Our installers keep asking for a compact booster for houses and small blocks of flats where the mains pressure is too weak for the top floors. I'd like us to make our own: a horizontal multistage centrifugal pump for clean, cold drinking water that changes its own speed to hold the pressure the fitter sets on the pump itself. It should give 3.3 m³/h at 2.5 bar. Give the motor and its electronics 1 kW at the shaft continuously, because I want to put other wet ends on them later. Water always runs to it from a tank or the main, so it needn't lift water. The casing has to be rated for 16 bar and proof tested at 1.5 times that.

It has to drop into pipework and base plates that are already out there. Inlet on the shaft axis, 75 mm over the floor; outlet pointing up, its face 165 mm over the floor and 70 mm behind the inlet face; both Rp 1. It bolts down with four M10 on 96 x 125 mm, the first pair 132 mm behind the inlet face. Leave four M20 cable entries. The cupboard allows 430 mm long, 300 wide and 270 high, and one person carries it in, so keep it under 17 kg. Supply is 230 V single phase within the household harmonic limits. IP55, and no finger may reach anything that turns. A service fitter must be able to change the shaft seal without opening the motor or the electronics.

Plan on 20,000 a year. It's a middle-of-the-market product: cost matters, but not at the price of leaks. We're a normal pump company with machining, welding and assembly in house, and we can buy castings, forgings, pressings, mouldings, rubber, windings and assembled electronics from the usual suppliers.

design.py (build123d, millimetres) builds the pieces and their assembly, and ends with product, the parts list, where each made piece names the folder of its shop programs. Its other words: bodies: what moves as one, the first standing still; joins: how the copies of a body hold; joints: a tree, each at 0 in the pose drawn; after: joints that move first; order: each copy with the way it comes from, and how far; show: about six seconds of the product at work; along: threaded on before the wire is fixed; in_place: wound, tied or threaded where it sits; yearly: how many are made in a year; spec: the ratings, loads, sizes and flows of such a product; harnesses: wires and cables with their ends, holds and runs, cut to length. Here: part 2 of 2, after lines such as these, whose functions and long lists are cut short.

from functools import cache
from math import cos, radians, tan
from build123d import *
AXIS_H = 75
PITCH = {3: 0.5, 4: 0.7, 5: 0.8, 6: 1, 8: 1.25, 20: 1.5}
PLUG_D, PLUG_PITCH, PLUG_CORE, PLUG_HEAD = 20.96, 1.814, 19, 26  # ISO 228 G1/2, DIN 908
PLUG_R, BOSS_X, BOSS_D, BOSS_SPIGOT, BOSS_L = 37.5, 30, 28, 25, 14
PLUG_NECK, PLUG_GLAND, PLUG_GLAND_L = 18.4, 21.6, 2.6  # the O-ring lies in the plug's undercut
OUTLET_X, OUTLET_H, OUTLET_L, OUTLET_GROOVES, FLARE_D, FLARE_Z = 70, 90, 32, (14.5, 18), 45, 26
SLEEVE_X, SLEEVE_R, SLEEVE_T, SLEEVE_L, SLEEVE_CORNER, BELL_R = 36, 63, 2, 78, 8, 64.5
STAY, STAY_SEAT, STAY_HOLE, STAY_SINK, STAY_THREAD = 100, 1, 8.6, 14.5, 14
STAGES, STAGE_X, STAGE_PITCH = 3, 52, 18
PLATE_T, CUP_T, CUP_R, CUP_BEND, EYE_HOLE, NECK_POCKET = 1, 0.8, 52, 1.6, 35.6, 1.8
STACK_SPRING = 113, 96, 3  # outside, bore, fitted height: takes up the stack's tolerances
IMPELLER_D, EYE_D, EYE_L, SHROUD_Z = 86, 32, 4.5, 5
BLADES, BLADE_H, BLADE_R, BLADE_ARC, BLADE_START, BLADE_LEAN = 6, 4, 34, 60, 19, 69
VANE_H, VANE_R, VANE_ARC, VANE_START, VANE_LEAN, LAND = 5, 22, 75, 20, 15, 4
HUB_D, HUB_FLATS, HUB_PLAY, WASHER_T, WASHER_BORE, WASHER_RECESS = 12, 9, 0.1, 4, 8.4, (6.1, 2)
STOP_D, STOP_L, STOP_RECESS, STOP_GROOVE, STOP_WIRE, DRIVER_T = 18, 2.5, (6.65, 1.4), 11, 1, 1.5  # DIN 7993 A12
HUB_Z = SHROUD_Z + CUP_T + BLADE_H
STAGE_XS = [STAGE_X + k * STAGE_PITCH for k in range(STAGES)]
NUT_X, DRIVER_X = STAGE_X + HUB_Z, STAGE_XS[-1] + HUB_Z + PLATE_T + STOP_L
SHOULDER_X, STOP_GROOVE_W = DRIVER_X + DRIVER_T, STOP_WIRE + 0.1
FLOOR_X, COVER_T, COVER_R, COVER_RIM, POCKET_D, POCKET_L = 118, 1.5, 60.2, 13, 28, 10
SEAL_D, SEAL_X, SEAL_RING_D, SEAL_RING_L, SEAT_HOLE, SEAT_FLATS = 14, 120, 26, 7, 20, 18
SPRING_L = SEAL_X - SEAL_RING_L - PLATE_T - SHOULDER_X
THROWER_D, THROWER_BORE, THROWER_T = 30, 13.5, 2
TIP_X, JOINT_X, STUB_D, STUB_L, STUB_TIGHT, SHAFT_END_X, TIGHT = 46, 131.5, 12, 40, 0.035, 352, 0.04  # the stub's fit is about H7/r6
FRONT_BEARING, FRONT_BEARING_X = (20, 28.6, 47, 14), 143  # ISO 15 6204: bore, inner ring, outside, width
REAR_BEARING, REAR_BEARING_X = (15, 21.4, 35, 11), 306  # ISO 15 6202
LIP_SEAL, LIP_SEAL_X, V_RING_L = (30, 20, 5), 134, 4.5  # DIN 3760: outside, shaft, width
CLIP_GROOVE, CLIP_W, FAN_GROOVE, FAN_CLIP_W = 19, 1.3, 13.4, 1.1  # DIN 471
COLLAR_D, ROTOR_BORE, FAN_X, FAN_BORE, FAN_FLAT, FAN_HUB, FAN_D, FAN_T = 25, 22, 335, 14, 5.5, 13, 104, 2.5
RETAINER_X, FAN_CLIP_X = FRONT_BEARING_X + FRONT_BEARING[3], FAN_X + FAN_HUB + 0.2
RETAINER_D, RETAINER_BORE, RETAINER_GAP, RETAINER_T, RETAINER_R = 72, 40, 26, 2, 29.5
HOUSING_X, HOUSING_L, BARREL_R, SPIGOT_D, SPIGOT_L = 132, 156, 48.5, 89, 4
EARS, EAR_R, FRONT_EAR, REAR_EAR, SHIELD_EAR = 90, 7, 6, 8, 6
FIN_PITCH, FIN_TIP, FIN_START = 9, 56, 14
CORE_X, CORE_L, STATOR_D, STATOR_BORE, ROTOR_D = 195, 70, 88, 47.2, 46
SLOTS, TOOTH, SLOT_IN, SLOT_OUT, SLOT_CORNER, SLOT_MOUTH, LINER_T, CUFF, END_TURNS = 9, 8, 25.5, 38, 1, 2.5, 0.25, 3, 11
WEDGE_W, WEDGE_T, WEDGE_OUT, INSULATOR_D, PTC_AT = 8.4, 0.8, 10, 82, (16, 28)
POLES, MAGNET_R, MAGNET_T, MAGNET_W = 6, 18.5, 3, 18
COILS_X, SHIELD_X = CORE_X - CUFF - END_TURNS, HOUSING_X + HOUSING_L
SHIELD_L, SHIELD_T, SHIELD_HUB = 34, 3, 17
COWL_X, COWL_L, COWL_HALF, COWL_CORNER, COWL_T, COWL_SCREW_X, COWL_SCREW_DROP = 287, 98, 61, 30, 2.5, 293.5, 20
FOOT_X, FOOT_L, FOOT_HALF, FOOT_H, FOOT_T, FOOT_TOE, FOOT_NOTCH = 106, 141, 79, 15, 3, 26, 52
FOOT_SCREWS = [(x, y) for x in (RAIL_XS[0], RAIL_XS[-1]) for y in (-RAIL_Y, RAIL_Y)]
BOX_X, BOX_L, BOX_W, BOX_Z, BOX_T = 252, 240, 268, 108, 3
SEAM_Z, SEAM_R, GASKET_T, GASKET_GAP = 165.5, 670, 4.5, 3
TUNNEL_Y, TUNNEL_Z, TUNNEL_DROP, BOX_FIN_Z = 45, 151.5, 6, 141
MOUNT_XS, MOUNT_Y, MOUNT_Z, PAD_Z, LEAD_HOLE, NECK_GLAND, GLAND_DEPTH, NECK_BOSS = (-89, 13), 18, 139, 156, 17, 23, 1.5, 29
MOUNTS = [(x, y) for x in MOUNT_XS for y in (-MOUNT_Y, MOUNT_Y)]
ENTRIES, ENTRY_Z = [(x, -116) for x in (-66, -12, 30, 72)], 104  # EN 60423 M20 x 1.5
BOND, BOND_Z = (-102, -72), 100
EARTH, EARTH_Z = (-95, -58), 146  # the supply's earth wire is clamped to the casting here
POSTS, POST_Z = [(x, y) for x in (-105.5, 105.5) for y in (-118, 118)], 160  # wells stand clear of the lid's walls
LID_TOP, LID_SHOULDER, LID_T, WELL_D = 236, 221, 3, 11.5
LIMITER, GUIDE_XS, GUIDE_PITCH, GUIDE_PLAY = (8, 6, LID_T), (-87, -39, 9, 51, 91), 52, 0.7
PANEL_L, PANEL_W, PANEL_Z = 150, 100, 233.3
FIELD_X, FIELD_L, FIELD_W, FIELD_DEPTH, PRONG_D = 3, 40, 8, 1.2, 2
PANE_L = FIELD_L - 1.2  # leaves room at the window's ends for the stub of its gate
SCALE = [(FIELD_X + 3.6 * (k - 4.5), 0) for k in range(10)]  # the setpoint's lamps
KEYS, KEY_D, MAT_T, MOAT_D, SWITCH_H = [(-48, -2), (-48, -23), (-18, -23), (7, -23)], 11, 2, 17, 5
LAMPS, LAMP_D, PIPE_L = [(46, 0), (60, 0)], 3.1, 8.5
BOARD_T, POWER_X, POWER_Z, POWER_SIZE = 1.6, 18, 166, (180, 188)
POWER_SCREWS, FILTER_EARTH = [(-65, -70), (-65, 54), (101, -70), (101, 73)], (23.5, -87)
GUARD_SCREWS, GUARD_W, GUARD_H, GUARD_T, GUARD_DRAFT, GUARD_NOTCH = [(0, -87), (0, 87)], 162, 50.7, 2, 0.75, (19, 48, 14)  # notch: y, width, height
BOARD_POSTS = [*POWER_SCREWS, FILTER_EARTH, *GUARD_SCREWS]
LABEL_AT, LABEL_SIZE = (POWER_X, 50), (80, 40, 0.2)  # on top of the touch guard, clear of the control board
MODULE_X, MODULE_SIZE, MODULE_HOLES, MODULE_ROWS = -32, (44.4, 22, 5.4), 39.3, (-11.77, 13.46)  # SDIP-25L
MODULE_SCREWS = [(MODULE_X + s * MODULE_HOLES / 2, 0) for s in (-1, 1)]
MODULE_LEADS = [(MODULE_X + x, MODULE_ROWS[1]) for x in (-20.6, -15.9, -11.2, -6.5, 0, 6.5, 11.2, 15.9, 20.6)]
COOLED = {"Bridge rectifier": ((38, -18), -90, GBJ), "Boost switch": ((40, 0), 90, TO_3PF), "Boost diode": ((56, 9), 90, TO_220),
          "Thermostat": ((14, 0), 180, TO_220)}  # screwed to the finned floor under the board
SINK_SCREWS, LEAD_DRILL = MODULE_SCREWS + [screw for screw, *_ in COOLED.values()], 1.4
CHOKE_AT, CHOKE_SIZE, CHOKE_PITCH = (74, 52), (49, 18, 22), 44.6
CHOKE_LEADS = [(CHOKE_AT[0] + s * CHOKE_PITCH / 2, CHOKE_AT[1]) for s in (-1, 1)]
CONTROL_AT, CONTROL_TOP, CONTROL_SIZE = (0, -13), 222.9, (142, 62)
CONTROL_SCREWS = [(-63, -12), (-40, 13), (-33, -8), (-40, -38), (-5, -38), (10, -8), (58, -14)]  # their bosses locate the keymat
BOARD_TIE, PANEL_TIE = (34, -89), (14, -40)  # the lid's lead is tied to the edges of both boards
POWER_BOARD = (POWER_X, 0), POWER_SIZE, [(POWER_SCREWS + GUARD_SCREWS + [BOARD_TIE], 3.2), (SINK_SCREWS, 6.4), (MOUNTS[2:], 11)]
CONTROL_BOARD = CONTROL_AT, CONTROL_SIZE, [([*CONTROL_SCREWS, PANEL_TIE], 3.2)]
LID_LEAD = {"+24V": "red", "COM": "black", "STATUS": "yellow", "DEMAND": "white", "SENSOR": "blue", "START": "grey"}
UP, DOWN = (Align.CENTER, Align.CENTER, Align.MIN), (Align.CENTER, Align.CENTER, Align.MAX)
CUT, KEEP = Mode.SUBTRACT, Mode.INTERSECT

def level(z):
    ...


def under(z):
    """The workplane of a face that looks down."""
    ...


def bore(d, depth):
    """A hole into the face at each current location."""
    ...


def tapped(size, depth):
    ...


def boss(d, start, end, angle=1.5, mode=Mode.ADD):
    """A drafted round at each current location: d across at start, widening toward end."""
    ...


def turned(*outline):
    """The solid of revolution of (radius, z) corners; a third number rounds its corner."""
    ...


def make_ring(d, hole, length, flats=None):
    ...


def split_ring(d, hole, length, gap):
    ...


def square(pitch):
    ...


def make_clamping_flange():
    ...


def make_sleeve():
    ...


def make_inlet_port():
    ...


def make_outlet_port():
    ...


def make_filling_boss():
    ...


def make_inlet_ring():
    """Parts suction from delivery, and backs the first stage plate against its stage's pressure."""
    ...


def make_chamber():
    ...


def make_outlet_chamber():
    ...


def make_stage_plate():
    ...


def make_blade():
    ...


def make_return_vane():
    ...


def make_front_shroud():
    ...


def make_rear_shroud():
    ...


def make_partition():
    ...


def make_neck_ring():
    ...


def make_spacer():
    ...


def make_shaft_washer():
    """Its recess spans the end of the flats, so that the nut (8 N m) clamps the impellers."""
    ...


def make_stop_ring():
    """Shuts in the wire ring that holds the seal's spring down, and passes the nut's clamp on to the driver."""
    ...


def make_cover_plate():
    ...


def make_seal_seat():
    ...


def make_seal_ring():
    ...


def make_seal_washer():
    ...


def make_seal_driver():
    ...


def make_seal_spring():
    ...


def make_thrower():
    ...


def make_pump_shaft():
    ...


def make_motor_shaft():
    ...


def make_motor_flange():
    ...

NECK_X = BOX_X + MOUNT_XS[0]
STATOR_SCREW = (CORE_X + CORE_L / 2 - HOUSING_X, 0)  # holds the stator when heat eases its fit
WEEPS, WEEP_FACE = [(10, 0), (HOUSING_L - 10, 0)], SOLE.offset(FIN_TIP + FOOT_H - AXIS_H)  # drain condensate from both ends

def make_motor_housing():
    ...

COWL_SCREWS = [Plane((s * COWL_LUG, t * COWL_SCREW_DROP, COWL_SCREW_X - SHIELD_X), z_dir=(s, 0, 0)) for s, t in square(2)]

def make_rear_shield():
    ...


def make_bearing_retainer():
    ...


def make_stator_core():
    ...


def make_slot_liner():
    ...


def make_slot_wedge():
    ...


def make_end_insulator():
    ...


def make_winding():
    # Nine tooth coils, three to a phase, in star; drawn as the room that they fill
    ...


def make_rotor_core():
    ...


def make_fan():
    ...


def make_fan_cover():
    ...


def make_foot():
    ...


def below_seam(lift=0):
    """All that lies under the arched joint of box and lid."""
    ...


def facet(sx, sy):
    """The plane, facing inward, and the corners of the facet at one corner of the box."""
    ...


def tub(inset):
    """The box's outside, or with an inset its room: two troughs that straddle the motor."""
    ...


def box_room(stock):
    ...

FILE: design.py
def box_casting(stock=0):
    with BuildPart() as fins:
        with BuildSketch(level(TUNNEL_Z + 1)):
            Rectangle(BOX_L - 0.4, 2 * TUNNEL_Y + 3)
        extrude(amount=BOX_FIN_Z - TUNNEL_Z - 1, taper=1.2)
        with BuildSketch(Plane.YZ) as slots:
            for y in (FIN_PITCH * (k - 4.5) for k in range(10)):
                with Locations((y, BOX_FIN_Z - 1)):
                    Trapezoid(5.8, TUNNEL_Z - BOX_FIN_Z + 0.5 - TUNNEL_DROP * (y / TUNNEL_Y) ** 2, 87, align=(Align.CENTER, Align.MIN))
            fillet([v for v in slots.vertices() if v.Y > BOX_FIN_Z], 2.2)
        extrude(amount=BOX_L, both=True, mode=CUT)
    with BuildPart() as part:
        add(tub(0))
        add(below_seam(), mode=KEEP)
        for plane, (a, b, c) in (facet(*corner) for corner in square(2)):  # a sunk panel in each facet, open downward
            with BuildSketch(plane):
                Polygon(*[plane.to_local_coords(p + (p - b) * 0.15) for p in (a, b, c)], align=None)
                offset(amount=-2)
            extrude(amount=0.7, taper=62, mode=CUT)
        add([fins.part, tub(BOX_T + 0.1)])  # posts and ribs rise over the joint
        with Locations(*MOUNTS):
            boss(10.5, MOUNT_Z - stock, TUNNEL_Z + 1)
        with Locations((MOUNT_XS[0], 0)):
            boss(NECK_BOSS, MOUNT_Z - stock, TUNNEL_Z + 1)
        with Locations(*SINK_SCREWS):
            boss(6.5, BOX_FIN_Z + 1, TUNNEL_Z + 1)
        with Locations(BOND):
            boss(10, BOND_Z, BOX_Z + 1)
        with Locations(*[(x, 0.99 * y) for x, y in POSTS]):
            boss(4.4, POST_Z - 21, BOX_Z - 1, 1, CUT)  # cores out the posts
        add(box_room(stock), mode=CUT)
    return part.part


def make_drive_box():
    with BuildPart() as part:
        add(box_casting())
        for places, z, size, depth in ((POSTS, POST_Z, 5, 10.5), ([EARTH], EARTH_Z, 4, 9), (BOARD_POSTS, POWER_Z, 3, 7.5), (SINK_SCREWS, PAD_Z, 3, 8.5)):
            with Locations(level(z)), Locations(*places):
                tapped(size, depth)
        with Locations(*MOUNTS):
            Hole(2.75, PAD_Z + 1)
        with Locations(*ENTRIES), Locations(under(ENTRY_Z)):
            bore(20, 2 * BOX_T + 1)
        with Locations(BOND), Locations(under(BOND_Z)):
            tapped(5, 8.5)
    return part.part


@cache
def hood(inset):
    """The lid's outside, or with an inset its room."""
    w, low = BOX_W / 2 - inset, SEAM_Z - 20
    with BuildPart() as part:
        with BuildSketch(Plane.YZ) as section:
            with BuildLine():
                Polyline((0, low), (w + 0.1, low), (w - 0.1, 160), (w - 3.5, LID_SHOULDER - inset))
                mirror(about=Plane.YZ)
                ThreePointArc((w - 3.5, LID_SHOULDER - inset), (0, LID_TOP - inset), (3.5 - w, LID_SHOULDER - inset))
            make_face()
            fillet(section.vertices().group_by(Axis.Y)[-1], 19 - inset)
        extrude(amount=BOX_L, both=True)
        with BuildSketch(Plane.XZ), Locations((0, low)):
            Trapezoid(BOX_L + 0.6 - 2 * inset, 100, 88.5, align=(Align.CENTER, Align.MIN))
        extrude(amount=BOX_W, both=True, mode=KEEP)
        fillet([e for e in part.edges() if abs(e.center().X) > 100 and e.center().Z > low + 1], 4 - inset)
        with BuildSketch(level(PANEL_Z - inset)):  # the keypad's recess
            RectangleRounded(PANEL_L + inset, PANEL_W + inset, 4)
        extrude(amount=4, taper=-30, mode=CUT)
    return part.part


def make_lid():
    with BuildPart() as part:
        add(hood(0))
        add([lid_room(), below_seam(GASKET_GAP)], mode=CUT)
        with Locations(*POSTS):
            boss(WELL_D, POST_Z + LID_T, LID_TOP, 1, CUT)
            Hole(LIMITER[0] / 2, LID_TOP)
        with BuildSketch(level(PANEL_Z)):
            with Locations(*KEYS):
                Circle(KEY_D / 2 + 0.4)
            with Locations(*LAMPS):
                Circle(LAMP_D / 2)
            with Locations(*SCALE):
                Circle(PRONG_D / 2 + 0.15)
        extrude(amount=-LID_T, mode=CUT)
        with BuildSketch(level(PANEL_Z)), Locations((FIELD_X, 0)):  # the setpoint field
            RectangleRounded(FIELD_L, FIELD_W, 2)
        extrude(amount=-FIELD_DEPTH, mode=CUT)
    return part.part


def lid_room():
    with BuildPart() as part:
        add(hood(LID_T))
        with BuildSketch(level(POST_Z)), Locations(*POSTS):
            Circle(WELL_D / 2 + 1.5)
        extrude(amount=LID_TOP - POST_Z, taper=-1, mode=CUT)
        with Locations(*CONTROL_SCREWS):
            boss(6, CONTROL_TOP, PANEL_Z, 1, CUT)
            boss(2.3, PANEL_Z - 2, CONTROL_TOP, 0.5)
    return part.part


def make_lid_gasket():
    """At its free thickness: lid and box squeeze it by a third, half of that from each side."""
    squeeze = (GASKET_T - GASKET_GAP) / 2
    with BuildPart() as part:
        with BuildSketch(level(BOX_Z)):
            RectangleRounded(BOX_L - 0.2, BOX_W - 0.4, 3.9)
            offset(amount=-BOX_T, mode=CUT)
        extrude(amount=LID_TOP - BOX_Z)
        add(below_seam(GASKET_GAP + squeeze), mode=KEEP)
        add(below_seam(-squeeze), mode=CUT)
    return part.part


def make_keymat():
    """The control board presses a collar under each key, and so the bead over it, against the lid."""
    drop = PANEL_Z - LID_T - MAT_T - CONTROL_TOP
    with BuildPart() as part:
        with BuildSketch():
            for a, b in ((KEYS[0], KEYS[1]), (KEYS[1], KEYS[3])):
                SlotCenterPoint((Vector(a) + Vector(b)) / 2, b, MOAT_D + 6)
        extrude(amount=MAT_T)
        with Locations(*KEYS):
            with Locations((0, 0, MAT_T)):
                bore(MOAT_D, MAT_T - 0.9)  # the web that returns the key
                Torus(MOAT_D / 2 + 0.6, 0.4)  # sealing bead at its free height
            boss(MOAT_D + 3, -drop, 0, 1)  # collar
            boss(MOAT_D - 0.5, 0, -drop, 1, CUT)
            boss(4, SWITCH_H + 0.2 - drop, 0)  # plunger
            boss(KEY_D, MAT_T + LID_T + 1, 0, 1)
        fillet(part.edges().group_by(Axis.Z)[-1], 0.6)
    return part.part


def make_scale_window():
    with BuildPart() as part:
        with BuildSketch(), Locations((FIELD_X, 0)):
            RectangleRounded(PANE_L, FIELD_W - 0.4, 1.8)
        extrude(amount=-FIELD_DEPTH)
        with Locations(*SCALE):  # a light guide to each lamp
            boss(PRONG_D, -PIPE_L, -FIELD_DEPTH, 0.6)
    return part.part


def guard_hood(inset):
    with BuildPart() as part:
        with BuildSketch(), Locations((POWER_X, 0)):
            RectangleRounded(POWER_SIZE[0] - 2 * inset, GUARD_W - 2 * inset, 4 - inset)
        extrude(amount=GUARD_H - inset, taper=GUARD_DRAFT)
        fillet(part.edges().group_by(Axis.Z)[-1], 1.5 * GUARD_T - inset)
    return part.part


def guard_notch():
    """Passes the motor's leads."""
    y, width, height = GUARD_NOTCH
    with BuildPart() as part:
        with BuildSketch(Plane.YZ.offset(POWER_X - POWER_SIZE[0] / 2)), Locations((y, 0)):
            Trapezoid(width, height, 80, align=(Align.CENTER, Align.MIN))
        extrude(amount=2 * GUARD_T, both=True)
    return part.part


def make_touch_guard():
    """Covers the live circuit; the installer's terminals stay outside it."""
    with BuildPart() as part:
        with BuildSketch():  # ears
            SlotCenterPoint((0, 0), GUARD_SCREWS[0], 10)
            with Locations(*GUARD_SCREWS):
                Circle(1.8, mode=CUT)
        extrude(amount=GUARD_T)
        add(guard_hood(0))
        add([guard_hood(GUARD_T), guard_notch()], mode=CUT)
    return part.part


def board(centre, size, holes, *lead_holes):
    with BuildPart() as part:
        with BuildSketch():
            with Locations(centre):
                Rectangle(*size)
            for places, d in (*holes, *lead_holes):
                with Locations(*places):
                    Circle(d / 2, mode=CUT)
        extrude(amount=BOARD_T)
    return part.part


def cooled_leads(name):
    screw, angle, (*_, reach, leads) = COOLED[name]
    return [tuple(Vector(screw) + Vector(reach, y).rotate(Axis.Z, angle))[:2] for y in leads]


def make_power_board():
    leads = [lead for name in COOLED for lead in cooled_leads(name)]
    return board(*POWER_BOARD, ([FILTER_EARTH], 3.2), (MODULE_LEADS, 1.5), (leads, LEAD_DRILL), (CHOKE_LEADS, 1.7))  # without the other parts' holes


def make_control_board():
    return board(*CONTROL_BOARD)


# ---- Bought parts

def make_screw(d, length, head=None, height=None, key=None):
    """A socket cap screw, or with its own head sizes a plug or pan-head screw."""
    head, key = (head, key) if head else {3: (5.5, 2.5), 4: (7, 3), 5: (8.5, 4), 6: (10, 5), 8: (13, 6)}[d]
    height = height or d
    with BuildPart() as part:
        Cylinder(head / 2, height, align=UP)
        chamfer(part.edges().sort_by(Axis.Z)[-1], height / 10)
        Cylinder(d / 2, length, align=DOWN)
        with BuildSketch(level(height)):
            RegularPolygon(key / 2, 6, major_radius=False)
        extrude(amount=-0.7 * key, mode=CUT)
    return part.part


def make_filling_plug():
    with BuildPart() as part:
        add(make_screw(PLUG_D, BOSS_L, PLUG_HEAD, 4, 10))
        with Locations(under(0)):
            add(make_ring(PLUG_HEAD, PLUG_NECK, PLUG_GLAND_L), mode=CUT)
    return part.part


def make_set_screw():
    with BuildPart() as part:
        Cylinder(2.5, 12, align=DOWN)
        chamfer(part.edges().sort_by(Axis.Z)[0], 0.75)
        with BuildSketch():
            RegularPolygon(1.25, 6, major_radius=False)
        extrude(amount=-2, mode=CUT)
    return part.part


def make_lock_nut():
    with BuildPart() as part:
        with BuildSketch():
            RegularPolygon(6.5, 6, major_radius=False)
        extrude(amount=6.8)
        Cylinder(5.8, 9.2, align=UP)
        Hole(4)
    return part.part


def make_bearing(size, outer):
    """One half of a sealed ball bearing; the outer one carries the balls, which run in the inner one's groove."""
    hole, middle, outside, width = size
    with BuildPart() as part:
        add(make_ring(outside, middle, width) if outer else make_ring(middle, hole, width))
        with Locations((0, 0, width / 2)):
            Torus(middle / 2 + 2.2, 2.8, mode=Mode.ADD if outer else CUT)
    return part.part


def make_o_ring(inside, cord):
    return Torus((inside + cord) / 2, cord / 2)


def make_lip_seal():
    """Its lip is drawn 0.2 into the shaft."""
    outside, r, width = LIP_SEAL[0] / 2, LIP_SEAL[1] / 2, LIP_SEAL[2]
    return turned((outside, 0), (outside, width), (r + 0.8, width), (r - 0.2, 1.5), (r + 0.6, 0.5), (r + 1.8, 0.5), (r + 1.8, width - 1.2),
                  (outside - 1.5, width - 1.2), (outside - 1.5, 0))


def make_v_ring():
    """As fitted: stretched on the shaft, with its lip bent back by the shield."""
    r = FAN_BORE / 2
    return turned((r - 0.2, V_RING_L), (r + 2, V_RING_L), (r + 3, 1.6), (r + 1.2, 1.6), (r + 3, 0.5), (r + 3, 0), (r + 2.4, 0), (r - 0.2, 1.5))


def make_circlip():
    return split_ring(24.2, CLIP_GROOVE, 1.2, 3)


def make_light_pipe():
    with BuildPart() as part:
        Cylinder(LAMP_D / 2 - 0.05, PIPE_L, align=DOWN)
        Cylinder(LAMP_D / 2 + 0.5, 0.5, align=UP)
    return part.part


def make_power_module():
    with BuildPart() as part:
        Box(*MODULE_SIZE, align=UP)
        for y in MODULE_ROWS:  # two rows of leads
            with Locations((0, y / 2, 3)):
                Box(42, abs(y), 0.5, align=UP)
            with Locations((0, y, 3)):
                Box(42, 0.5, POWER_Z - PAD_Z - 3, align=UP)
        with BuildSketch(), PolarLocations(MODULE_HOLES / 2 + 2, 2):
            SlotCenterToCenter(4, 3.4)
        extrude(amount=MODULE_SIZE[2], mode=CUT)
    return part.part


def make_cooled(name):
    """A power part on its seat, with its leads bent up through the board."""
    screw, angle, ((length, width, height), top, reach, leads) = COOLED[name]
    with BuildPart() as part:
        with Locations((length / 2 - top, 0)):
            Box(length, width, height, align=UP)
        with Locations(*[(reach, y, 2) for y in leads]):
            Box(reach + top - length, 0.9, 0.6, align=(Align.MAX, Align.CENTER, Align.MIN))
            Box(0.6, 0.9, POWER_Z + BOARD_T - PAD_Z - 1, align=UP)
        Hole(1.65)
    return Location((*screw, PAD_Z), angle) * part.part


def at(x):
    """On the pump's axis, with the piece's z toward the fan."""
    return Location(Plane((x, 0, AXIS_H), x_dir=(0, 1, 0), z_dir=(1, 0, 0)))


def on_box(places, z, piece):
    return [Pos(BOX_X + x, y, z) * piece for x, y in places]


FLIP, DRIVE = Rot(180, 0, 0), Pos(BOX_X, 0, 0)

if __name__ == "__main__":
    blade, vane, liner, slot_wedge, motor_screw = make_blade(), make_return_vane(), make_slot_liner(), make_slot_wedge(), make_screw(5, 14)
    assembly = Compound(children=[
        at(HOUSING_X) * make_motor_housing(),  # Motor housing-1
        at(SLEEVE_X) * make_clamping_flange(),  # Clamping flange-1
        *[at(SLEEVE_X + STAY_SEAT) * Pos(p) * FLIP * make_screw(8, 75) for p in square(STAY)],  # Staybolt
        at(SLEEVE_X) * make_sleeve(),  # Sleeve-1
        at(0) * make_inlet_port(),  # Inlet port-1
        Pos(OUTLET_X, 0, AXIS_H + OUTLET_H) * FLIP * make_outlet_port(),  # Outlet port-1
        at(BOSS_X) * Pos(0, PLUG_R) * make_filling_boss(),  # Filling boss-1
        at(BOSS_X) * Pos(0, PLUG_R) * FLIP * make_filling_plug(),  # Filling plug-1
        at(BOSS_X + PLUG_GLAND_L / 2) * Pos(0, PLUG_R) * make_o_ring(18, 2),  # Plug O-ring-1
        at(STAGE_X) * Rot(Y=180) * make_inlet_ring(),  # Inlet ring-1
        *[at(x) * make_stage_plate() for x in STAGE_XS],  # Stage plate
        *[at(x + PLATE_T) * make_neck_ring() for x in STAGE_XS],  # Neck ring
        *[at(x + PLATE_T) * make_chamber() for x in STAGE_XS[:-1]],  # Chamber
        at(STAGE_XS[-1] + PLATE_T) * make_outlet_chamber(),  # Outlet chamber-1
        at(FLOOR_X - COVER_T) * FLIP * make_ring(*STACK_SPRING),  # Stack spring-1
        *[at(x - VANE_H - CUP_T) * make_partition() for x in STAGE_XS[1:]],  # Partition
        *[at(x - VANE_H) * p * Rot(Z=VANE_LEAN) * vane for x in STAGE_XS[1:] for p in PolarLocations(VANE_START, BLADES, 30)],  # Return vane
        *[at(x + SHROUD_Z) * make_front_shroud() for x in STAGE_XS],  # Impeller front shroud
        *[at(x + SHROUD_Z + CUP_T) * p * Rot(Z=BLADE_LEAN) * blade for x in STAGE_XS for p in PolarLocations(BLADE_START, BLADES)],  # Impeller vane
        *[at(x + HUB_Z) * make_rear_shroud() for x in STAGE_XS],  # Impeller rear shroud
        *[at(x + HUB_Z + PLATE_T) * make_spacer() for x in STAGE_XS[:-1]],  # Spacer
        at(NUT_X) * FLIP * make_shaft_washer(),  # Shaft washer-1
        at(NUT_X - WASHER_T) * FLIP * make_lock_nut(),  # Lock nut-1
        at(JOINT_X) * make_pump_shaft(),  # Pump shaft-1
        at(DRIVER_X) * FLIP * make_stop_ring(),  # Stop ring-1
        at(DRIVER_X - STOP_WIRE / 2) * Torus((STOP_GROOVE + STOP_WIRE) / 2, STOP_WIRE / 2, major_angle=340, align=None),  # Wire ring-1
        at(DRIVER_X) * make_seal_driver(),  # Seal driver-1
        at(SHOULDER_X) * make_seal_spring(),  # Seal spring-1
        at(SHOULDER_X + SPRING_L) * make_seal_washer(),  # Seal washer-1
        at(SEAL_X - SEAL_RING_L) * make_seal_ring(),  # Seal ring-1
        at(SEAL_X - SEAL_RING_L + 2) * make_o_ring(13.5, 2.5),  # Shaft O-ring-1
        at(SEAL_X) * make_seal_seat(),  # Seal seat-1
        at(SEAL_X + 3.9) * make_o_ring(23.5, 2.5),  # Seat O-ring-1
        at(FLOOR_X) * FLIP * make_cover_plate(),  # Cover plate-1
        at(FLOOR_X - 6) * make_o_ring(119.5, 3),  # Sleeve O-ring-1
        at(JOINT_X - THROWER_T) * make_thrower(),  # Thrower-1
        at(FLOOR_X) * make_motor_flange(),  # Motor flange-1
        at(LIP_SEAL_X) * make_lip_seal(),  # Lip seal-1
        at(JOINT_X) * make_motor_shaft(),  # Motor shaft-1
        at(FRONT_BEARING_X) * FLIP * make_circlip(),  # Circlip-1
        at(FRONT_BEARING_X) * make_bearing(FRONT_BEARING, False),  # Front bearing inner-1
        at(FRONT_BEARING_X) * make_bearing(FRONT_BEARING, True),  # Front bearing outer-1
        at(RETAINER_X) * make_bearing_retainer(),  # Bearing retainer-1
        *[at(RETAINER_X + RETAINER_T) * p * make_screw(4, 10) for p in PolarLocations(RETAINER_R, 3)],  # Retainer screw
        at(CORE_X) * make_rotor_core(),  # Rotor core-1
        *[at(CORE_X) * p * Box(MAGNET_T, MAGNET_W, CORE_L, align=UP) for p in PolarLocations(MAGNET_R, POLES)],  # Magnet
        at(CORE_X) * make_stator_core(),  # Stator core-1
        Pos(HOUSING_X + STATOR_SCREW[0], 0, AXIS_H - STATOR_D / 2 - TIGHT - 12) * FLIP * make_set_screw(),  # Stator screw-1
        *[at(CORE_X - CUFF) * p * liner for p in PolarLocations(0, SLOTS)],  # Slot liner
        at(CORE_X) * make_winding(),  # Winding-1
        *[at(CORE_X - WEDGE_OUT) * p * slot_wedge for p in PolarLocations(0, SLOTS)],  # Slot wedge
        *[at(x) * make_end_insulator() for x in (CORE_X - CUFF, CORE_X + CORE_L)],  # End insulator
        at(COILS_X) * Pos(PTC_AT) * Cylinder(2, 3, align=DOWN),  # Thermistor-1
        *[at(HOUSING_X) * Location(WEEP_FACE) * Pos(p) * make_screw(6, 8, 10, 2.5, 3) for p in WEEPS],  # Drain plug
        at(REAR_BEARING_X) * make_bearing(REAR_BEARING, False),  # Rear bearing inner-1
        at(REAR_BEARING_X) * make_bearing(REAR_BEARING, True),  # Rear bearing outer-1
        at(REAR_BEARING_X + REAR_BEARING[3]) * make_ring(34.5, 28, 2),  # Wave spring-1
        at(SHIELD_X) * make_rear_shield(),  # Rear shield-1
        at(SHIELD_X + SHIELD_L) * make_v_ring(),  # V-ring-1
        *[at(x) * Pos(p) * motor_screw for x in (HOUSING_X + FRONT_EAR, SHIELD_X + SHIELD_EAR) for p in square(EARS)],  # Motor screw
        at(FAN_X) * make_fan(),  # Fan-1
        at(FAN_CLIP_X) * split_ring(17.6, FAN_GROOVE, 1, 2.5),  # Fan clip-1
        at(COWL_X) * make_fan_cover(),  # Fan cover-1
        *[at(SHIELD_X) * Location(p.offset(COWL_T)) * make_screw(4, 10) for p in COWL_SCREWS],  # Cover screw
        Pos(FOOT_X, 0, 0) * make_foot(),  # Foot-1
        *[Pos(x, y, FOOT_H - FOOT_T) * FLIP * make_screw(6, 12) for x, y in FOOT_SCREWS],  # Foot screw
        DRIVE * Pos(MOUNT_XS[0], 0, MOUNT_Z - GLAND_DEPTH / 2) * make_o_ring(19, 2),  # Neck O-ring-1
        DRIVE * make_drive_box(),  # Drive box-1
        *[w for places, z in ((MOUNTS, PAD_Z), (POSTS, POST_Z + LID_T)) for w in on_box(places, z, make_ring(10, 5.7, 1))],  # Sealing washer
        *on_box(MOUNTS, PAD_Z + 1, make_screw(5, 25)),  # Box screw
        *on_box(ENTRIES, ENTRY_Z, FLIP * make_screw(20, 6, 26, 4, 8)),  # Blanking plug
        *on_box([BOND], BOND_Z, FLIP * make_ring(10, 5.3, 1)),  # Bonding washer
        *on_box([BOND], BOND_Z - 1, FLIP * make_screw(5, 8)),  # Bonding screw
        *on_box([EARTH], EARTH_Z, make_ring(9, 4.3, 0.8)),  # Earth washer
        *on_box([EARTH], EARTH_Z + 0.8, make_ring(10, 4.3, 1.2)),  # Earth clamp
        *on_box([EARTH], EARTH_Z + 2, make_screw(4, 10)),  # Earth screw
        DRIVE * Pos(MODULE_X, 0, PAD_Z) * make_power_module(),  # Power module-1
        *on_box(MODULE_SCREWS, PAD_Z + MODULE_SIZE[2], make_screw(3, 12)),  # Module screw
        DRIVE * make_cooled("Bridge rectifier"),  # Bridge rectifier-1
        DRIVE * make_cooled("Boost switch"),  # Boost switch-1
        DRIVE * make_cooled("Boost diode"),  # Boost diode-1
        DRIVE * make_cooled("Thermostat"),  # Thermostat-1
        *[DRIVE * Pos(*screw, PAD_Z + size[2]) * make_screw(3, 12) for screw, _, (size, *_) in COOLED.values()],  # Heat sink screw
        DRIVE * Pos(Z=POWER_Z) * make_power_board(),  # Power board-1
        DRIVE * Pos(*CHOKE_AT, POWER_Z + BOARD_T) * make_ring(*CHOKE_SIZE),  # Link choke-1
        *on_box([*POWER_SCREWS, FILTER_EARTH], POWER_Z + BOARD_T, make_screw(3, 8)),  # Board screw
        DRIVE * Pos(Z=POWER_Z + BOARD_T) * make_touch_guard(),  # Touch guard-1
        DRIVE * Pos(*LABEL_AT, POWER_Z + BOARD_T + GUARD_H) * Box(*LABEL_SIZE, align=UP),  # Warning label-1
        *on_box(GUARD_SCREWS, POWER_Z + BOARD_T + GUARD_T, make_screw(3, 10)),  # Guard screw
        DRIVE * make_lid_gasket(),  # Lid gasket-1
        DRIVE * make_lid(),  # Lid-1
        *on_box(POSTS, POST_Z, make_ring(*LIMITER)),  # Compression limiter
        *on_box(POSTS, POST_Z + LID_T + 1, make_screw(5, 12)),  # Lid screw
        DRIVE * Pos(Z=PANEL_Z - LID_T - MAT_T) * make_keymat(),  # Keymat-1
        *on_box(LAMPS, PANEL_Z, make_light_pipe()),  # Light pipe
        DRIVE * Pos(Z=PANEL_Z) * make_scale_window(),  # Scale window-1
        DRIVE * Pos(Z=CONTROL_TOP - BOARD_T) * make_control_board(),  # Control board-1
        *on_box(CONTROL_SCREWS, CONTROL_TOP - BOARD_T, FLIP * make_screw(2.9, 8, 5.5, 2.4, 2)),  # Panel screw
    ])


def copies(name, last, first=1):
    return [f"{name}-{k}" for k in range(first, last + 1)]


def put(names, way=None, travel=60):
    step = {"put": names if isinstance(names, list) else [names]}
    return step | {"from": way, "travel": travel} if way else step


def group(name, *steps):
    return {"group": name, "steps": list(steps)}


def vanes(name, stage):
    return copies(name, stage * BLADES, (stage - 1) * BLADES + 1)


FRONT, REAR, ABOVE, BELOW, NEAR, FAR = [-1, 0, 0], [1, 0, 0], [0, 0, 1], [0, 0, -1], [0, -1, 0], [0, 1, 0]
STAINLESS, BLACK = "stainless steel 304", "#1c1c1e paint"
CUPS = ["Chamber-1", "Chamber-2", "Outlet chamber-1"]
MADE = [
    (STAINLESS, "stainless steel", ["Sleeve", "Inlet port", "Outlet port", "Filling boss", "Inlet ring", "Stage plate", "Chamber", "Outlet chamber", "Partition",
                                    "Return vane", "Impeller front shroud", "Impeller vane", "Impeller rear shroud", "Spacer", "Pump shaft", "Seal driver",
                                    "Seal spring", "Seal washer", "Shaft washer", "Stop ring", "Cover plate"]),
    ("ductile iron", BLACK, ["Clamping flange"]),
    ("cast iron", BLACK, ["Motor flange"]),
    ("aluminium A380", BLACK, ["Motor housing", "Rear shield"]),
    ("aluminium A380", "#a8142e paint", ["Drive box"]),
    ("steel DC01", BLACK, ["Foot"]),
    ("steel DC01", "zinc steel", ["Bearing retainer"]),
    ("steel C45", "blackened steel", ["Motor shaft"]),
    ("electrical steel M270-35A", "grey paint", ["Stator core", "Rotor core"]),
    ("copper winding", "copper", ["Winding"]),
    ("polyester film", "white plastic", ["Slot liner"]),
    ("PBT-GF30 V0", "white plastic", ["Slot wedge", "End insulator"]),
    ("ceramic SiC", "dark grey plastic", ["Seal ring", "Seal seat"]),  # bare ceramic with a lapped face
    ("PTFE", "white plastic", ["Neck ring"]),
    ("rubber EPDM", "black rubber", ["Thrower", "Keymat"]),
    ("foam", "black rubber", ["Lid gasket"]),  # closed-cell EPDM sponge
    ("PA6-GF30", "#252527 plastic", ["Fan", "Fan cover"]),
    ("PC V0", "#2c2c2e plastic", ["Lid", "Touch guard"]),
    ("PC V0", "#242826 plastic", ["Scale window"]),  # smoked, so that only a lit lamp shows
    ("FR4", "green plastic", ["Power board", "Control board"]),
]
STANDARD = {
    "Staybolt": "ISO4762 M8x75", "Lock nut": "ISO7040 M8", "Retainer screw": "ISO4762 M4x10", "Motor screw": "ISO4762 M5x14",
    "Cover screw": "ISO4762 M4x10", "Foot screw": "ISO4762 M6x12", "Box screw": "ISO4762 M5x25", "Bonding screw": "ISO4762 M5x8", "Bonding washer": "ISO7089 M5",
    "Earth screw": "ISO4762 M4x10", "Module screw": "ISO4762 M3x12", "Board screw": "ISO4762 M3x8", "Lid screw": "ISO4762 M5x12",
    "Heat sink screw": "ISO4762 M3x12", "Guard screw": "ISO4762 M3x10", "Stator screw": "ISO4026 M5x12", "Panel screw": "TAPPING 2.9x8"}
O_RINGS = {"Plug O-ring": "18x2", "Shaft O-ring": "13.5x2.5", "Seat O-ring": "23.5x2.5", "Sleeve O-ring": "119.5x3", "Neck O-ring": "19x2"}

product = {
    "name": "Horizontal multistage centrifugal pump with speed drive",
    "yearly": 20000,
    "pieces": {
        **{name: {"folder": name.lower().replace(" ", "_"), "material": material, "finish": finish} for material, finish, names in MADE for name in names},
        # Retainer, stator, motor, cover and foot screws take thread locker, the staybolts anti-seize paste
        **{name: {"bought": size, "material": STAINLESS, "finish": "stainless steel"} for name, size in STANDARD.items()},
        **{name: {"bought": f"ORING {size}", "material": "rubber EPDM"} for name, size in O_RINGS.items()},
        # Each bearing is one sealed, greased unit (2RS, C3), drawn as its turning and its fixed half
        **{f"{end} bearing {ring}": {"bought": f"BEARING {size}"} for end, size in (("Front", 6204), ("Rear", 6202)) for ring in ("inner", "outer")},
        "Filling plug": {"bought": "hexagon socket screw plug DIN 908 G1/2, A2", "material": STAINLESS, "finish": "stainless steel",
                         "threads": [{"male": True, "d": PLUG_D, "pitch": PLUG_PITCH, "from": [0, 0, -PLUG_GLAND_L], "to": [0, 0, -BOSS_L]}]},
        "Blanking plug": {"bought": "blanking plug M20x1.5 with sealing lip, IP68", "material": "PA6", "finish": "black plastic",
                          "threads": [{"male": True, "d": 20, "pitch": PITCH[20], "from": [0, 0, 0], "to": [0, 0, -6]}]},
        "Drain plug": {"bought": "labyrinth drain and breather plug M6, IP55", "material": "PA6", "finish": "black plastic",  # drawn solid
                       "threads": [{"male": True, "d": 6, "pitch": PITCH[6], "from": [0, 0, 0], "to": [0, 0, -8]}]},
        "Lip seal": {"bought": "radial shaft seal 20x30x5, greased", "material": "rubber NBR", "finish": "black rubber"},
        "V-ring": {"bought": "V-ring shaft seal V-14A", "material": "rubber NBR", "finish": "black rubber"},
        "Wire ring": {"bought": "round wire snap ring DIN 7993 A12", "material": "stainless spring steel 301", "finish": "stainless steel"},
        "Compression limiter": {"bought": "compression limiter 6x8x3", "material": STAINLESS, "finish": "stainless steel"},
        # The next seven are drawn as plain rings at their fitted height, without teeth, eyes, lips or waves
        "Earth washer": {"bought": "serrated lock washer DIN 6798 A4.3", "material": STAINLESS, "finish": "stainless steel"},
        "Earth clamp": {"bought": "terminal clamp washer DIN 46288 A4", "material": STAINLESS, "finish": "stainless steel"},
        "Circlip": {"bought": "circlip DIN 471 20x1.2", "material": "spring steel", "finish": "blackened steel"},
        "Fan clip": {"bought": "circlip DIN 471 14x1", "material": "stainless spring steel 301", "finish": "stainless steel"},
        "Sealing washer": {"bought": "bonded seal M5, 5.7x10x1, EPDM lip", "material": STAINLESS, "finish": "stainless steel"},
        "Wave spring": {"bought": "wave spring washer for a 35 bore, 3 free, 100 N at 2", "material": "spring steel", "finish": "blackened steel", "grams": 2},
        "Stack spring": {"bought": "wave spring washer for a 115 bore, 5 free, 800 N at 3", "material": "stainless spring steel 301", "finish": "stainless steel", "grams": 24},
        "Magnet": {"bought": "block magnet NdFeB N38SH 70x18x3", "material": "magnet NdFeB", "finish": "nickel", "grams": 28},
        # The next five lie on heat-sink paste
        "Power module": {"bought": "IGBT power module STGIPS10C60-H, 600 V 10 A", "finish": "black plastic", "grams": 13},
        "Bridge rectifier": {"bought": "bridge rectifier GBJ1506, 600 V 15 A", "finish": "black plastic", "grams": 7},
        "Boost switch": {"bought": "MOSFET STFW40N60M2, 600 V 88 mohm, insulated TO-3PF", "finish": "black plastic", "grams": 6},
        "Boost diode": {"bought": "fast diode STTH12R06FP, 600 V 12 A, insulated TO-220", "finish": "black plastic", "grams": 2},
        "Thermostat": {"bought": "thermostat 67L090, insulated TO-220, opens at 90 C", "finish": "black plastic", "grams": 2},
        "Thermistor": {"bought": "motor PTC thermistor DIN 44081, 150 C, with leads", "finish": "black plastic", "grams": 0.1},
        "Link choke": {"bought": "toroidal PFC choke 400 uH, 8 A rms, 14 A peak", "finish": "copper", "grams": 196},  # drawn without turns and leads
        "Light pipe": {"bought": "headed panel light pipe 3 x 8.5", "material": "PC", "finish": "#45d048 plastic"},
        "Warning label": {"bought": "warning label 80x40, ISO 7010 W012, live after switch-off: wait 5 minutes", "material": "polyester film", "finish": "#f2c318 plastic"},
    },
    "bodies": {
        "frame": ["Motor housing-1"],  # in it the neck rings float sideways, and the rubber keys give under a finger
        # Seal ring, its O-ring and its washer also slide along the shaft as the faces wear
        "rotor": ["Motor shaft-1", "Pump shaft-1", "Rotor core-1", *copies("Magnet", POLES), "Front bearing inner-1", "Rear bearing inner-1", "Circlip-1", "Fan-1", "Fan clip-1",
                  "V-ring-1", "Thrower-1", "Seal ring-1", "Shaft O-ring-1", "Seal washer-1", "Seal spring-1", "Seal driver-1", "Wire ring-1", "Stop ring-1", *copies("Spacer", STAGES - 1),
                  *copies("Impeller front shroud", STAGES), *copies("Impeller rear shroud", STAGES), *copies("Impeller vane", STAGES * BLADES),
                  "Shaft washer-1", "Lock nut-1"],
    },
    "joins": [
        # All welds are laser welds without filler.
        *[[name, "Sleeve-1", "weld"] for name in ("Inlet port-1", "Outlet port-1", "Filling boss-1")],
        *[[v, f"Impeller {side} shroud-{k}", "weld"] for k in (1, 2, 3) for v in vanes("Impeller vane", k) for side in ("front", "rear")],
        *[[v, plate, "weld"] for k in (1, 2) for v in vanes("Return vane", k) for plate in (f"Partition-{k}", f"Stage plate-{k + 1}")],
        # Cups and inlet ring take eight spots on a 90 circle, far from the neck ring that they cage.
        *[[cup, f"Stage plate-{k}", "weld"] for k, cup in enumerate(CUPS, 1)], ["Inlet ring-1", "Stage plate-1", "weld"],
        *[[name, "Motor shaft-1", "press"] for name in ("Pump shaft-1", "Rotor core-1", "Front bearing inner-1", "Rear bearing inner-1", "Fan-1")],
        ["Circlip-1", "Motor shaft-1", "snap"], ["Fan clip-1", "Motor shaft-1", "snap"], ["Wire ring-1", "Pump shaft-1", "snap"],
        ["Lip seal-1", "Motor flange-1", "press"],
        ["Stator core-1", "Motor housing-1", "press"],  # shrunk into the warmed housing
        ["Thrower-1", "Pump shaft-1", "press"], ["V-ring-1", "Motor shaft-1", "press"], ["Sleeve O-ring-1", "Cover plate-1", "press"],  # these are stretched on
        *[[name, "Rotor core-1", "glue"] for name in copies("Magnet", POLES)],
        # The winding's varnish bonds its insulation and the thermistor
        *[[name, other, "glue"] for name in copies("Slot liner", SLOTS) + copies("End insulator", 2) for other in ("Stator core-1", "Winding-1")],
        *[[name, "Winding-1", "glue"] for name in ("Thermistor-1", *copies("Slot wedge", SLOTS))],
        *[[f"{name}-1", "Power board-1", "solder"] for name in ("Power module", "Link choke", *COOLED)], ["Link choke-1", "Power board-1", "glue"],
        ["Warning label-1", "Touch guard-1", "glue"],
        *[[name, "Lid-1", "glue"] for name in ("Lid gasket-1", "Scale window-1", *copies("Light pipe", len(LAMPS)), *copies("Compression limiter", 4))],
    ],
    "joints": [{"name": "shaft", "type": "hinge", "on": "frame", "moves": "rotor", "at": [FRONT_BEARING_X, 0, AXIS_H], "axis": FRONT}],
    "order": [
        *[group(f"impeller {k}", put(f"Impeller rear shroud-{k}"), put(vanes("Impeller vane", k), FRONT), put(f"Impeller front shroud-{k}", FRONT)) for k in (1, 2, 3)],
        group("stage 1", put("Stage plate-1"), put("Inlet ring-1", FRONT), put("Neck ring-1", REAR), put(CUPS[0], REAR)),
        *[group(f"stage {k}", put(f"Stage plate-{k}"), put(vanes("Return vane", k - 1), FRONT), put(f"Partition-{k - 1}", FRONT),
                put(f"Neck ring-{k}", REAR), put(CUPS[k - 1], REAR)) for k in (2, 3)],
        group("casing", put("Sleeve-1"), put("Filling boss-1", FRONT), put("Inlet port-1", FRONT), put("Outlet port-1", ABOVE)),
        group("stator", put("Stator core-1"), put("End insulator-1", FRONT), put("End insulator-2", REAR), put(copies("Slot liner", SLOTS), REAR, 90),
              {"put": ["Winding-1"], "in_place": "wound"}, put(copies("Slot wedge", SLOTS), REAR, 110), put("Thermistor-1", FRONT)),
        group("flange", put("Motor flange-1"), put("Lip seal-1", REAR)),
        group("rotor", put("Motor shaft-1"), put("Pump shaft-1", FRONT), put("Rotor core-1", REAR, 170), put(copies("Magnet", POLES), REAR, 170),
              put(["Front bearing inner-1", "Front bearing outer-1"], FRONT, 120), put("Circlip-1", FRONT, 120), put("@flange", FRONT, 120),
              put("Bearing retainer-1", FAR, 120), put(copies("Retainer screw", 3), REAR, 220), put(["Rear bearing inner-1", "Rear bearing outer-1"], REAR)),
        group("seat", put("Seal seat-1"), put("Seat O-ring-1", REAR), put("Cover plate-1", REAR)),
        group("seal", put("Seal ring-1"), put("Shaft O-ring-1", FRONT), put("Seal washer-1", FRONT)),
        group("inverter", put("Power board-1"), put("Link choke-1", ABOVE), put([f"{name}-1" for name in ("Power module", *COOLED)], BELOW)),
        group("drive", put("Drive box-1"), put(["Bonding washer-1", *copies("Blanking plug", 4)], BELOW), put("Bonding screw-1", BELOW),
              *[put(name, ABOVE, 100) for name in ("@inverter", copies("Module screw", 2) + copies("Heat sink screw", len(COOLED)), copies("Board screw", 5),
                                                  "Earth washer-1", "Earth clamp-1", "Earth screw-1")]),
        group("lid", put("Lid-1"), put(["Scale window-1", *copies("Light pipe", len(LAMPS))], ABOVE), put(copies("Compression limiter", 4), BELOW),
              put(["Keymat-1", "Lid gasket-1"], BELOW, 100), put("Control board-1", BELOW, 100), put(copies("Panel screw", len(CONTROL_SCREWS)), BELOW, 100)),
        put("Motor housing-1"), put("@stator", REAR, 120), put(["Stator screw-1", *copies("Drain plug", 2)], BELOW), put("@rotor", FRONT, 240),
        *[{"put": [f"Motor screw-{k}"], "path": [[16, 0, 0], [0, y, z]]} for k, (y, z) in enumerate(square(EARS), 1)],
        put("Wave spring-1", REAR), put("Rear shield-1", REAR, 80), put(copies("Motor screw", 8, 5), REAR),
        put("Foot-1", BELOW), put(copies("Foot screw", 4), BELOW),
        # The shaft is held by the fan's flat while the lock nut is tightened.
        *[put(name, FRONT, 120) for name in ("Thrower-1", "@seat", "@seal", "Seal spring-1", "Seal driver-1", "Wire ring-1", "Stop ring-1", "Stack spring-1", "@impeller 3",
                                            "Spacer-2", "@stage 3", "@impeller 2", "Spacer-1", "@stage 2", "@impeller 1", "Shaft washer-1", "Lock nut-1", "@stage 1",
                                            "Sleeve O-ring-1", "@casing", "Clamping flange-1", copies("Staybolt", 4), "Plug O-ring-1", "Filling plug-1")],
        put("V-ring-1", REAR), put("Fan-1", REAR), put("Fan clip-1", REAR), put("Fan cover-1", REAR, 100),
        put(["Cover screw-2", "Cover screw-3"], NEAR), put(["Cover screw-1", "Cover screw-4"], FAR),
        *[put(name, ABOVE, 100) for name in ("Neck O-ring-1", "@drive", copies("Sealing washer", 4), copies("Box screw", 4), "Touch guard-1", "Warning label-1", copies("Guard screw", 2),
                                            "@lid", copies("Sealing washer", 8, 5), copies("Lid screw", 4))],
    ],

    "harnesses": [  # mains and sensor cables are the installer's
        {"name": "Motor leads", "after": "@stator",
         "ends": {"coils": {"on": "Winding-1", "by": "lead", "at": [COILS_X, 0, AXIS_H + 32], "out": FRONT, "row": FAR, "pitch": 3},
                  "drive": {"board": "Power board-1", "ref": "J2", "after": "Box screw-4"}},
         "runs": [{"via": ["coils", 120, [NECK_X, 0, 124], [NECK_X, 0, 150], [NECK_X - 8, 20, 170], "drive"], "cover": "sleeve"}],
         "wires": [[net, f"coils.{pin}", f"drive.{pin}", f"0.75 mm2 {colour} silicone 600 V", 4.1] for pin, net, colour in ((1, "W", "grey"), (2, "V", "black"), (3, "U", "brown"))]},
        {"name": "Thermistor leads", "after": "@stator",
         "ends": {"coils": {"on": "Thermistor-1", "by": "lead", "at": [COILS_X - 3, PTC_AT[0], AXIS_H + PTC_AT[1]], "out": FRONT, "row": FAR, "pitch": 1.6},
                  "drive": {"board": "Power board-1", "ref": "J5", "after": "Box screw-4"}},
         "runs": [{"via": ["coils", 95, [NECK_X + 4, 4, 124], [NECK_X + 4, 4, 150], "drive"], "cover": "sleeve"}],
         "wires": [[net, f"coils.{pin}", f"drive.{pin}", "AWG26 blue PTFE 600 V", 0.01] for pin, net in ((1, "MOTOR_HOT"), (2, "GND"))]},
        {"name": "Lid lead", "after": "Control board-1",  # long enough to lay the lid beside the box
         "ends": {"drive": {"board": "Power board-1", "ref": "J4", "after": "Guard screw-2"}, "panel": {"board": "Control board-1", "ref": "J1"}},
         "holds": {"low": {"tie": "Power board-1", "at": [BOX_X + BOARD_TIE[0], BOARD_TIE[1] - 3.3, POWER_Z + BOARD_T + 2.3], "along": FRONT, "after": "Guard screw-2"},
                   "high": {"tie": "Control board-1", "at": [BOX_X + PANEL_TIE[0], PANEL_TIE[1] - 2.8, CONTROL_TOP + 2.1], "along": REAR}},
         "runs": [{"via": ["drive", 42, "low", 280, [BOX_X - 20, -112, 170], [BOX_X - 85, -108, 195], [BOX_X - 20, -92, 216], "high", 65, "panel"], "cover": "sleeve"}],
         "wires": [[net, f"drive.{pin}", f"panel.{pin}", f"AWG26 {colour}", 0.1] for pin, (net, colour) in enumerate(LID_LEAD.items(), 1)]},
    ],
    "show": [{"light": True, "seconds": 1}, {"move": {"shaft": 1800}, "seconds": 5, "steady": True}],
    "spec": {
        "size": [385, BOX_W, LID_TOP],
        "grams": 15200,
        "volts": 230, "watts": 1100,  # at the shaft; the mains gives about 1300 W
        "ip": 55,  # with the installer's cable glands, and liquid sealant on the motor's spigots
        "mates": [["Inlet port-1", "G1 port"], ["Outlet port-1", "G1 port"]],  # both are Rp 1, which has the same thread
        "loads": [{"in": "Sleeve-1", "bar": 16}, {"joint": "shaft", "newton_metres": 3}],
        "flows": [{"of": "water", "bar": 16, "in": [5, 0, AXIS_H], "out": [OUTLET_X, 0, AXIS_H + OUTLET_H - 5], "bore": 3}],
    },
}
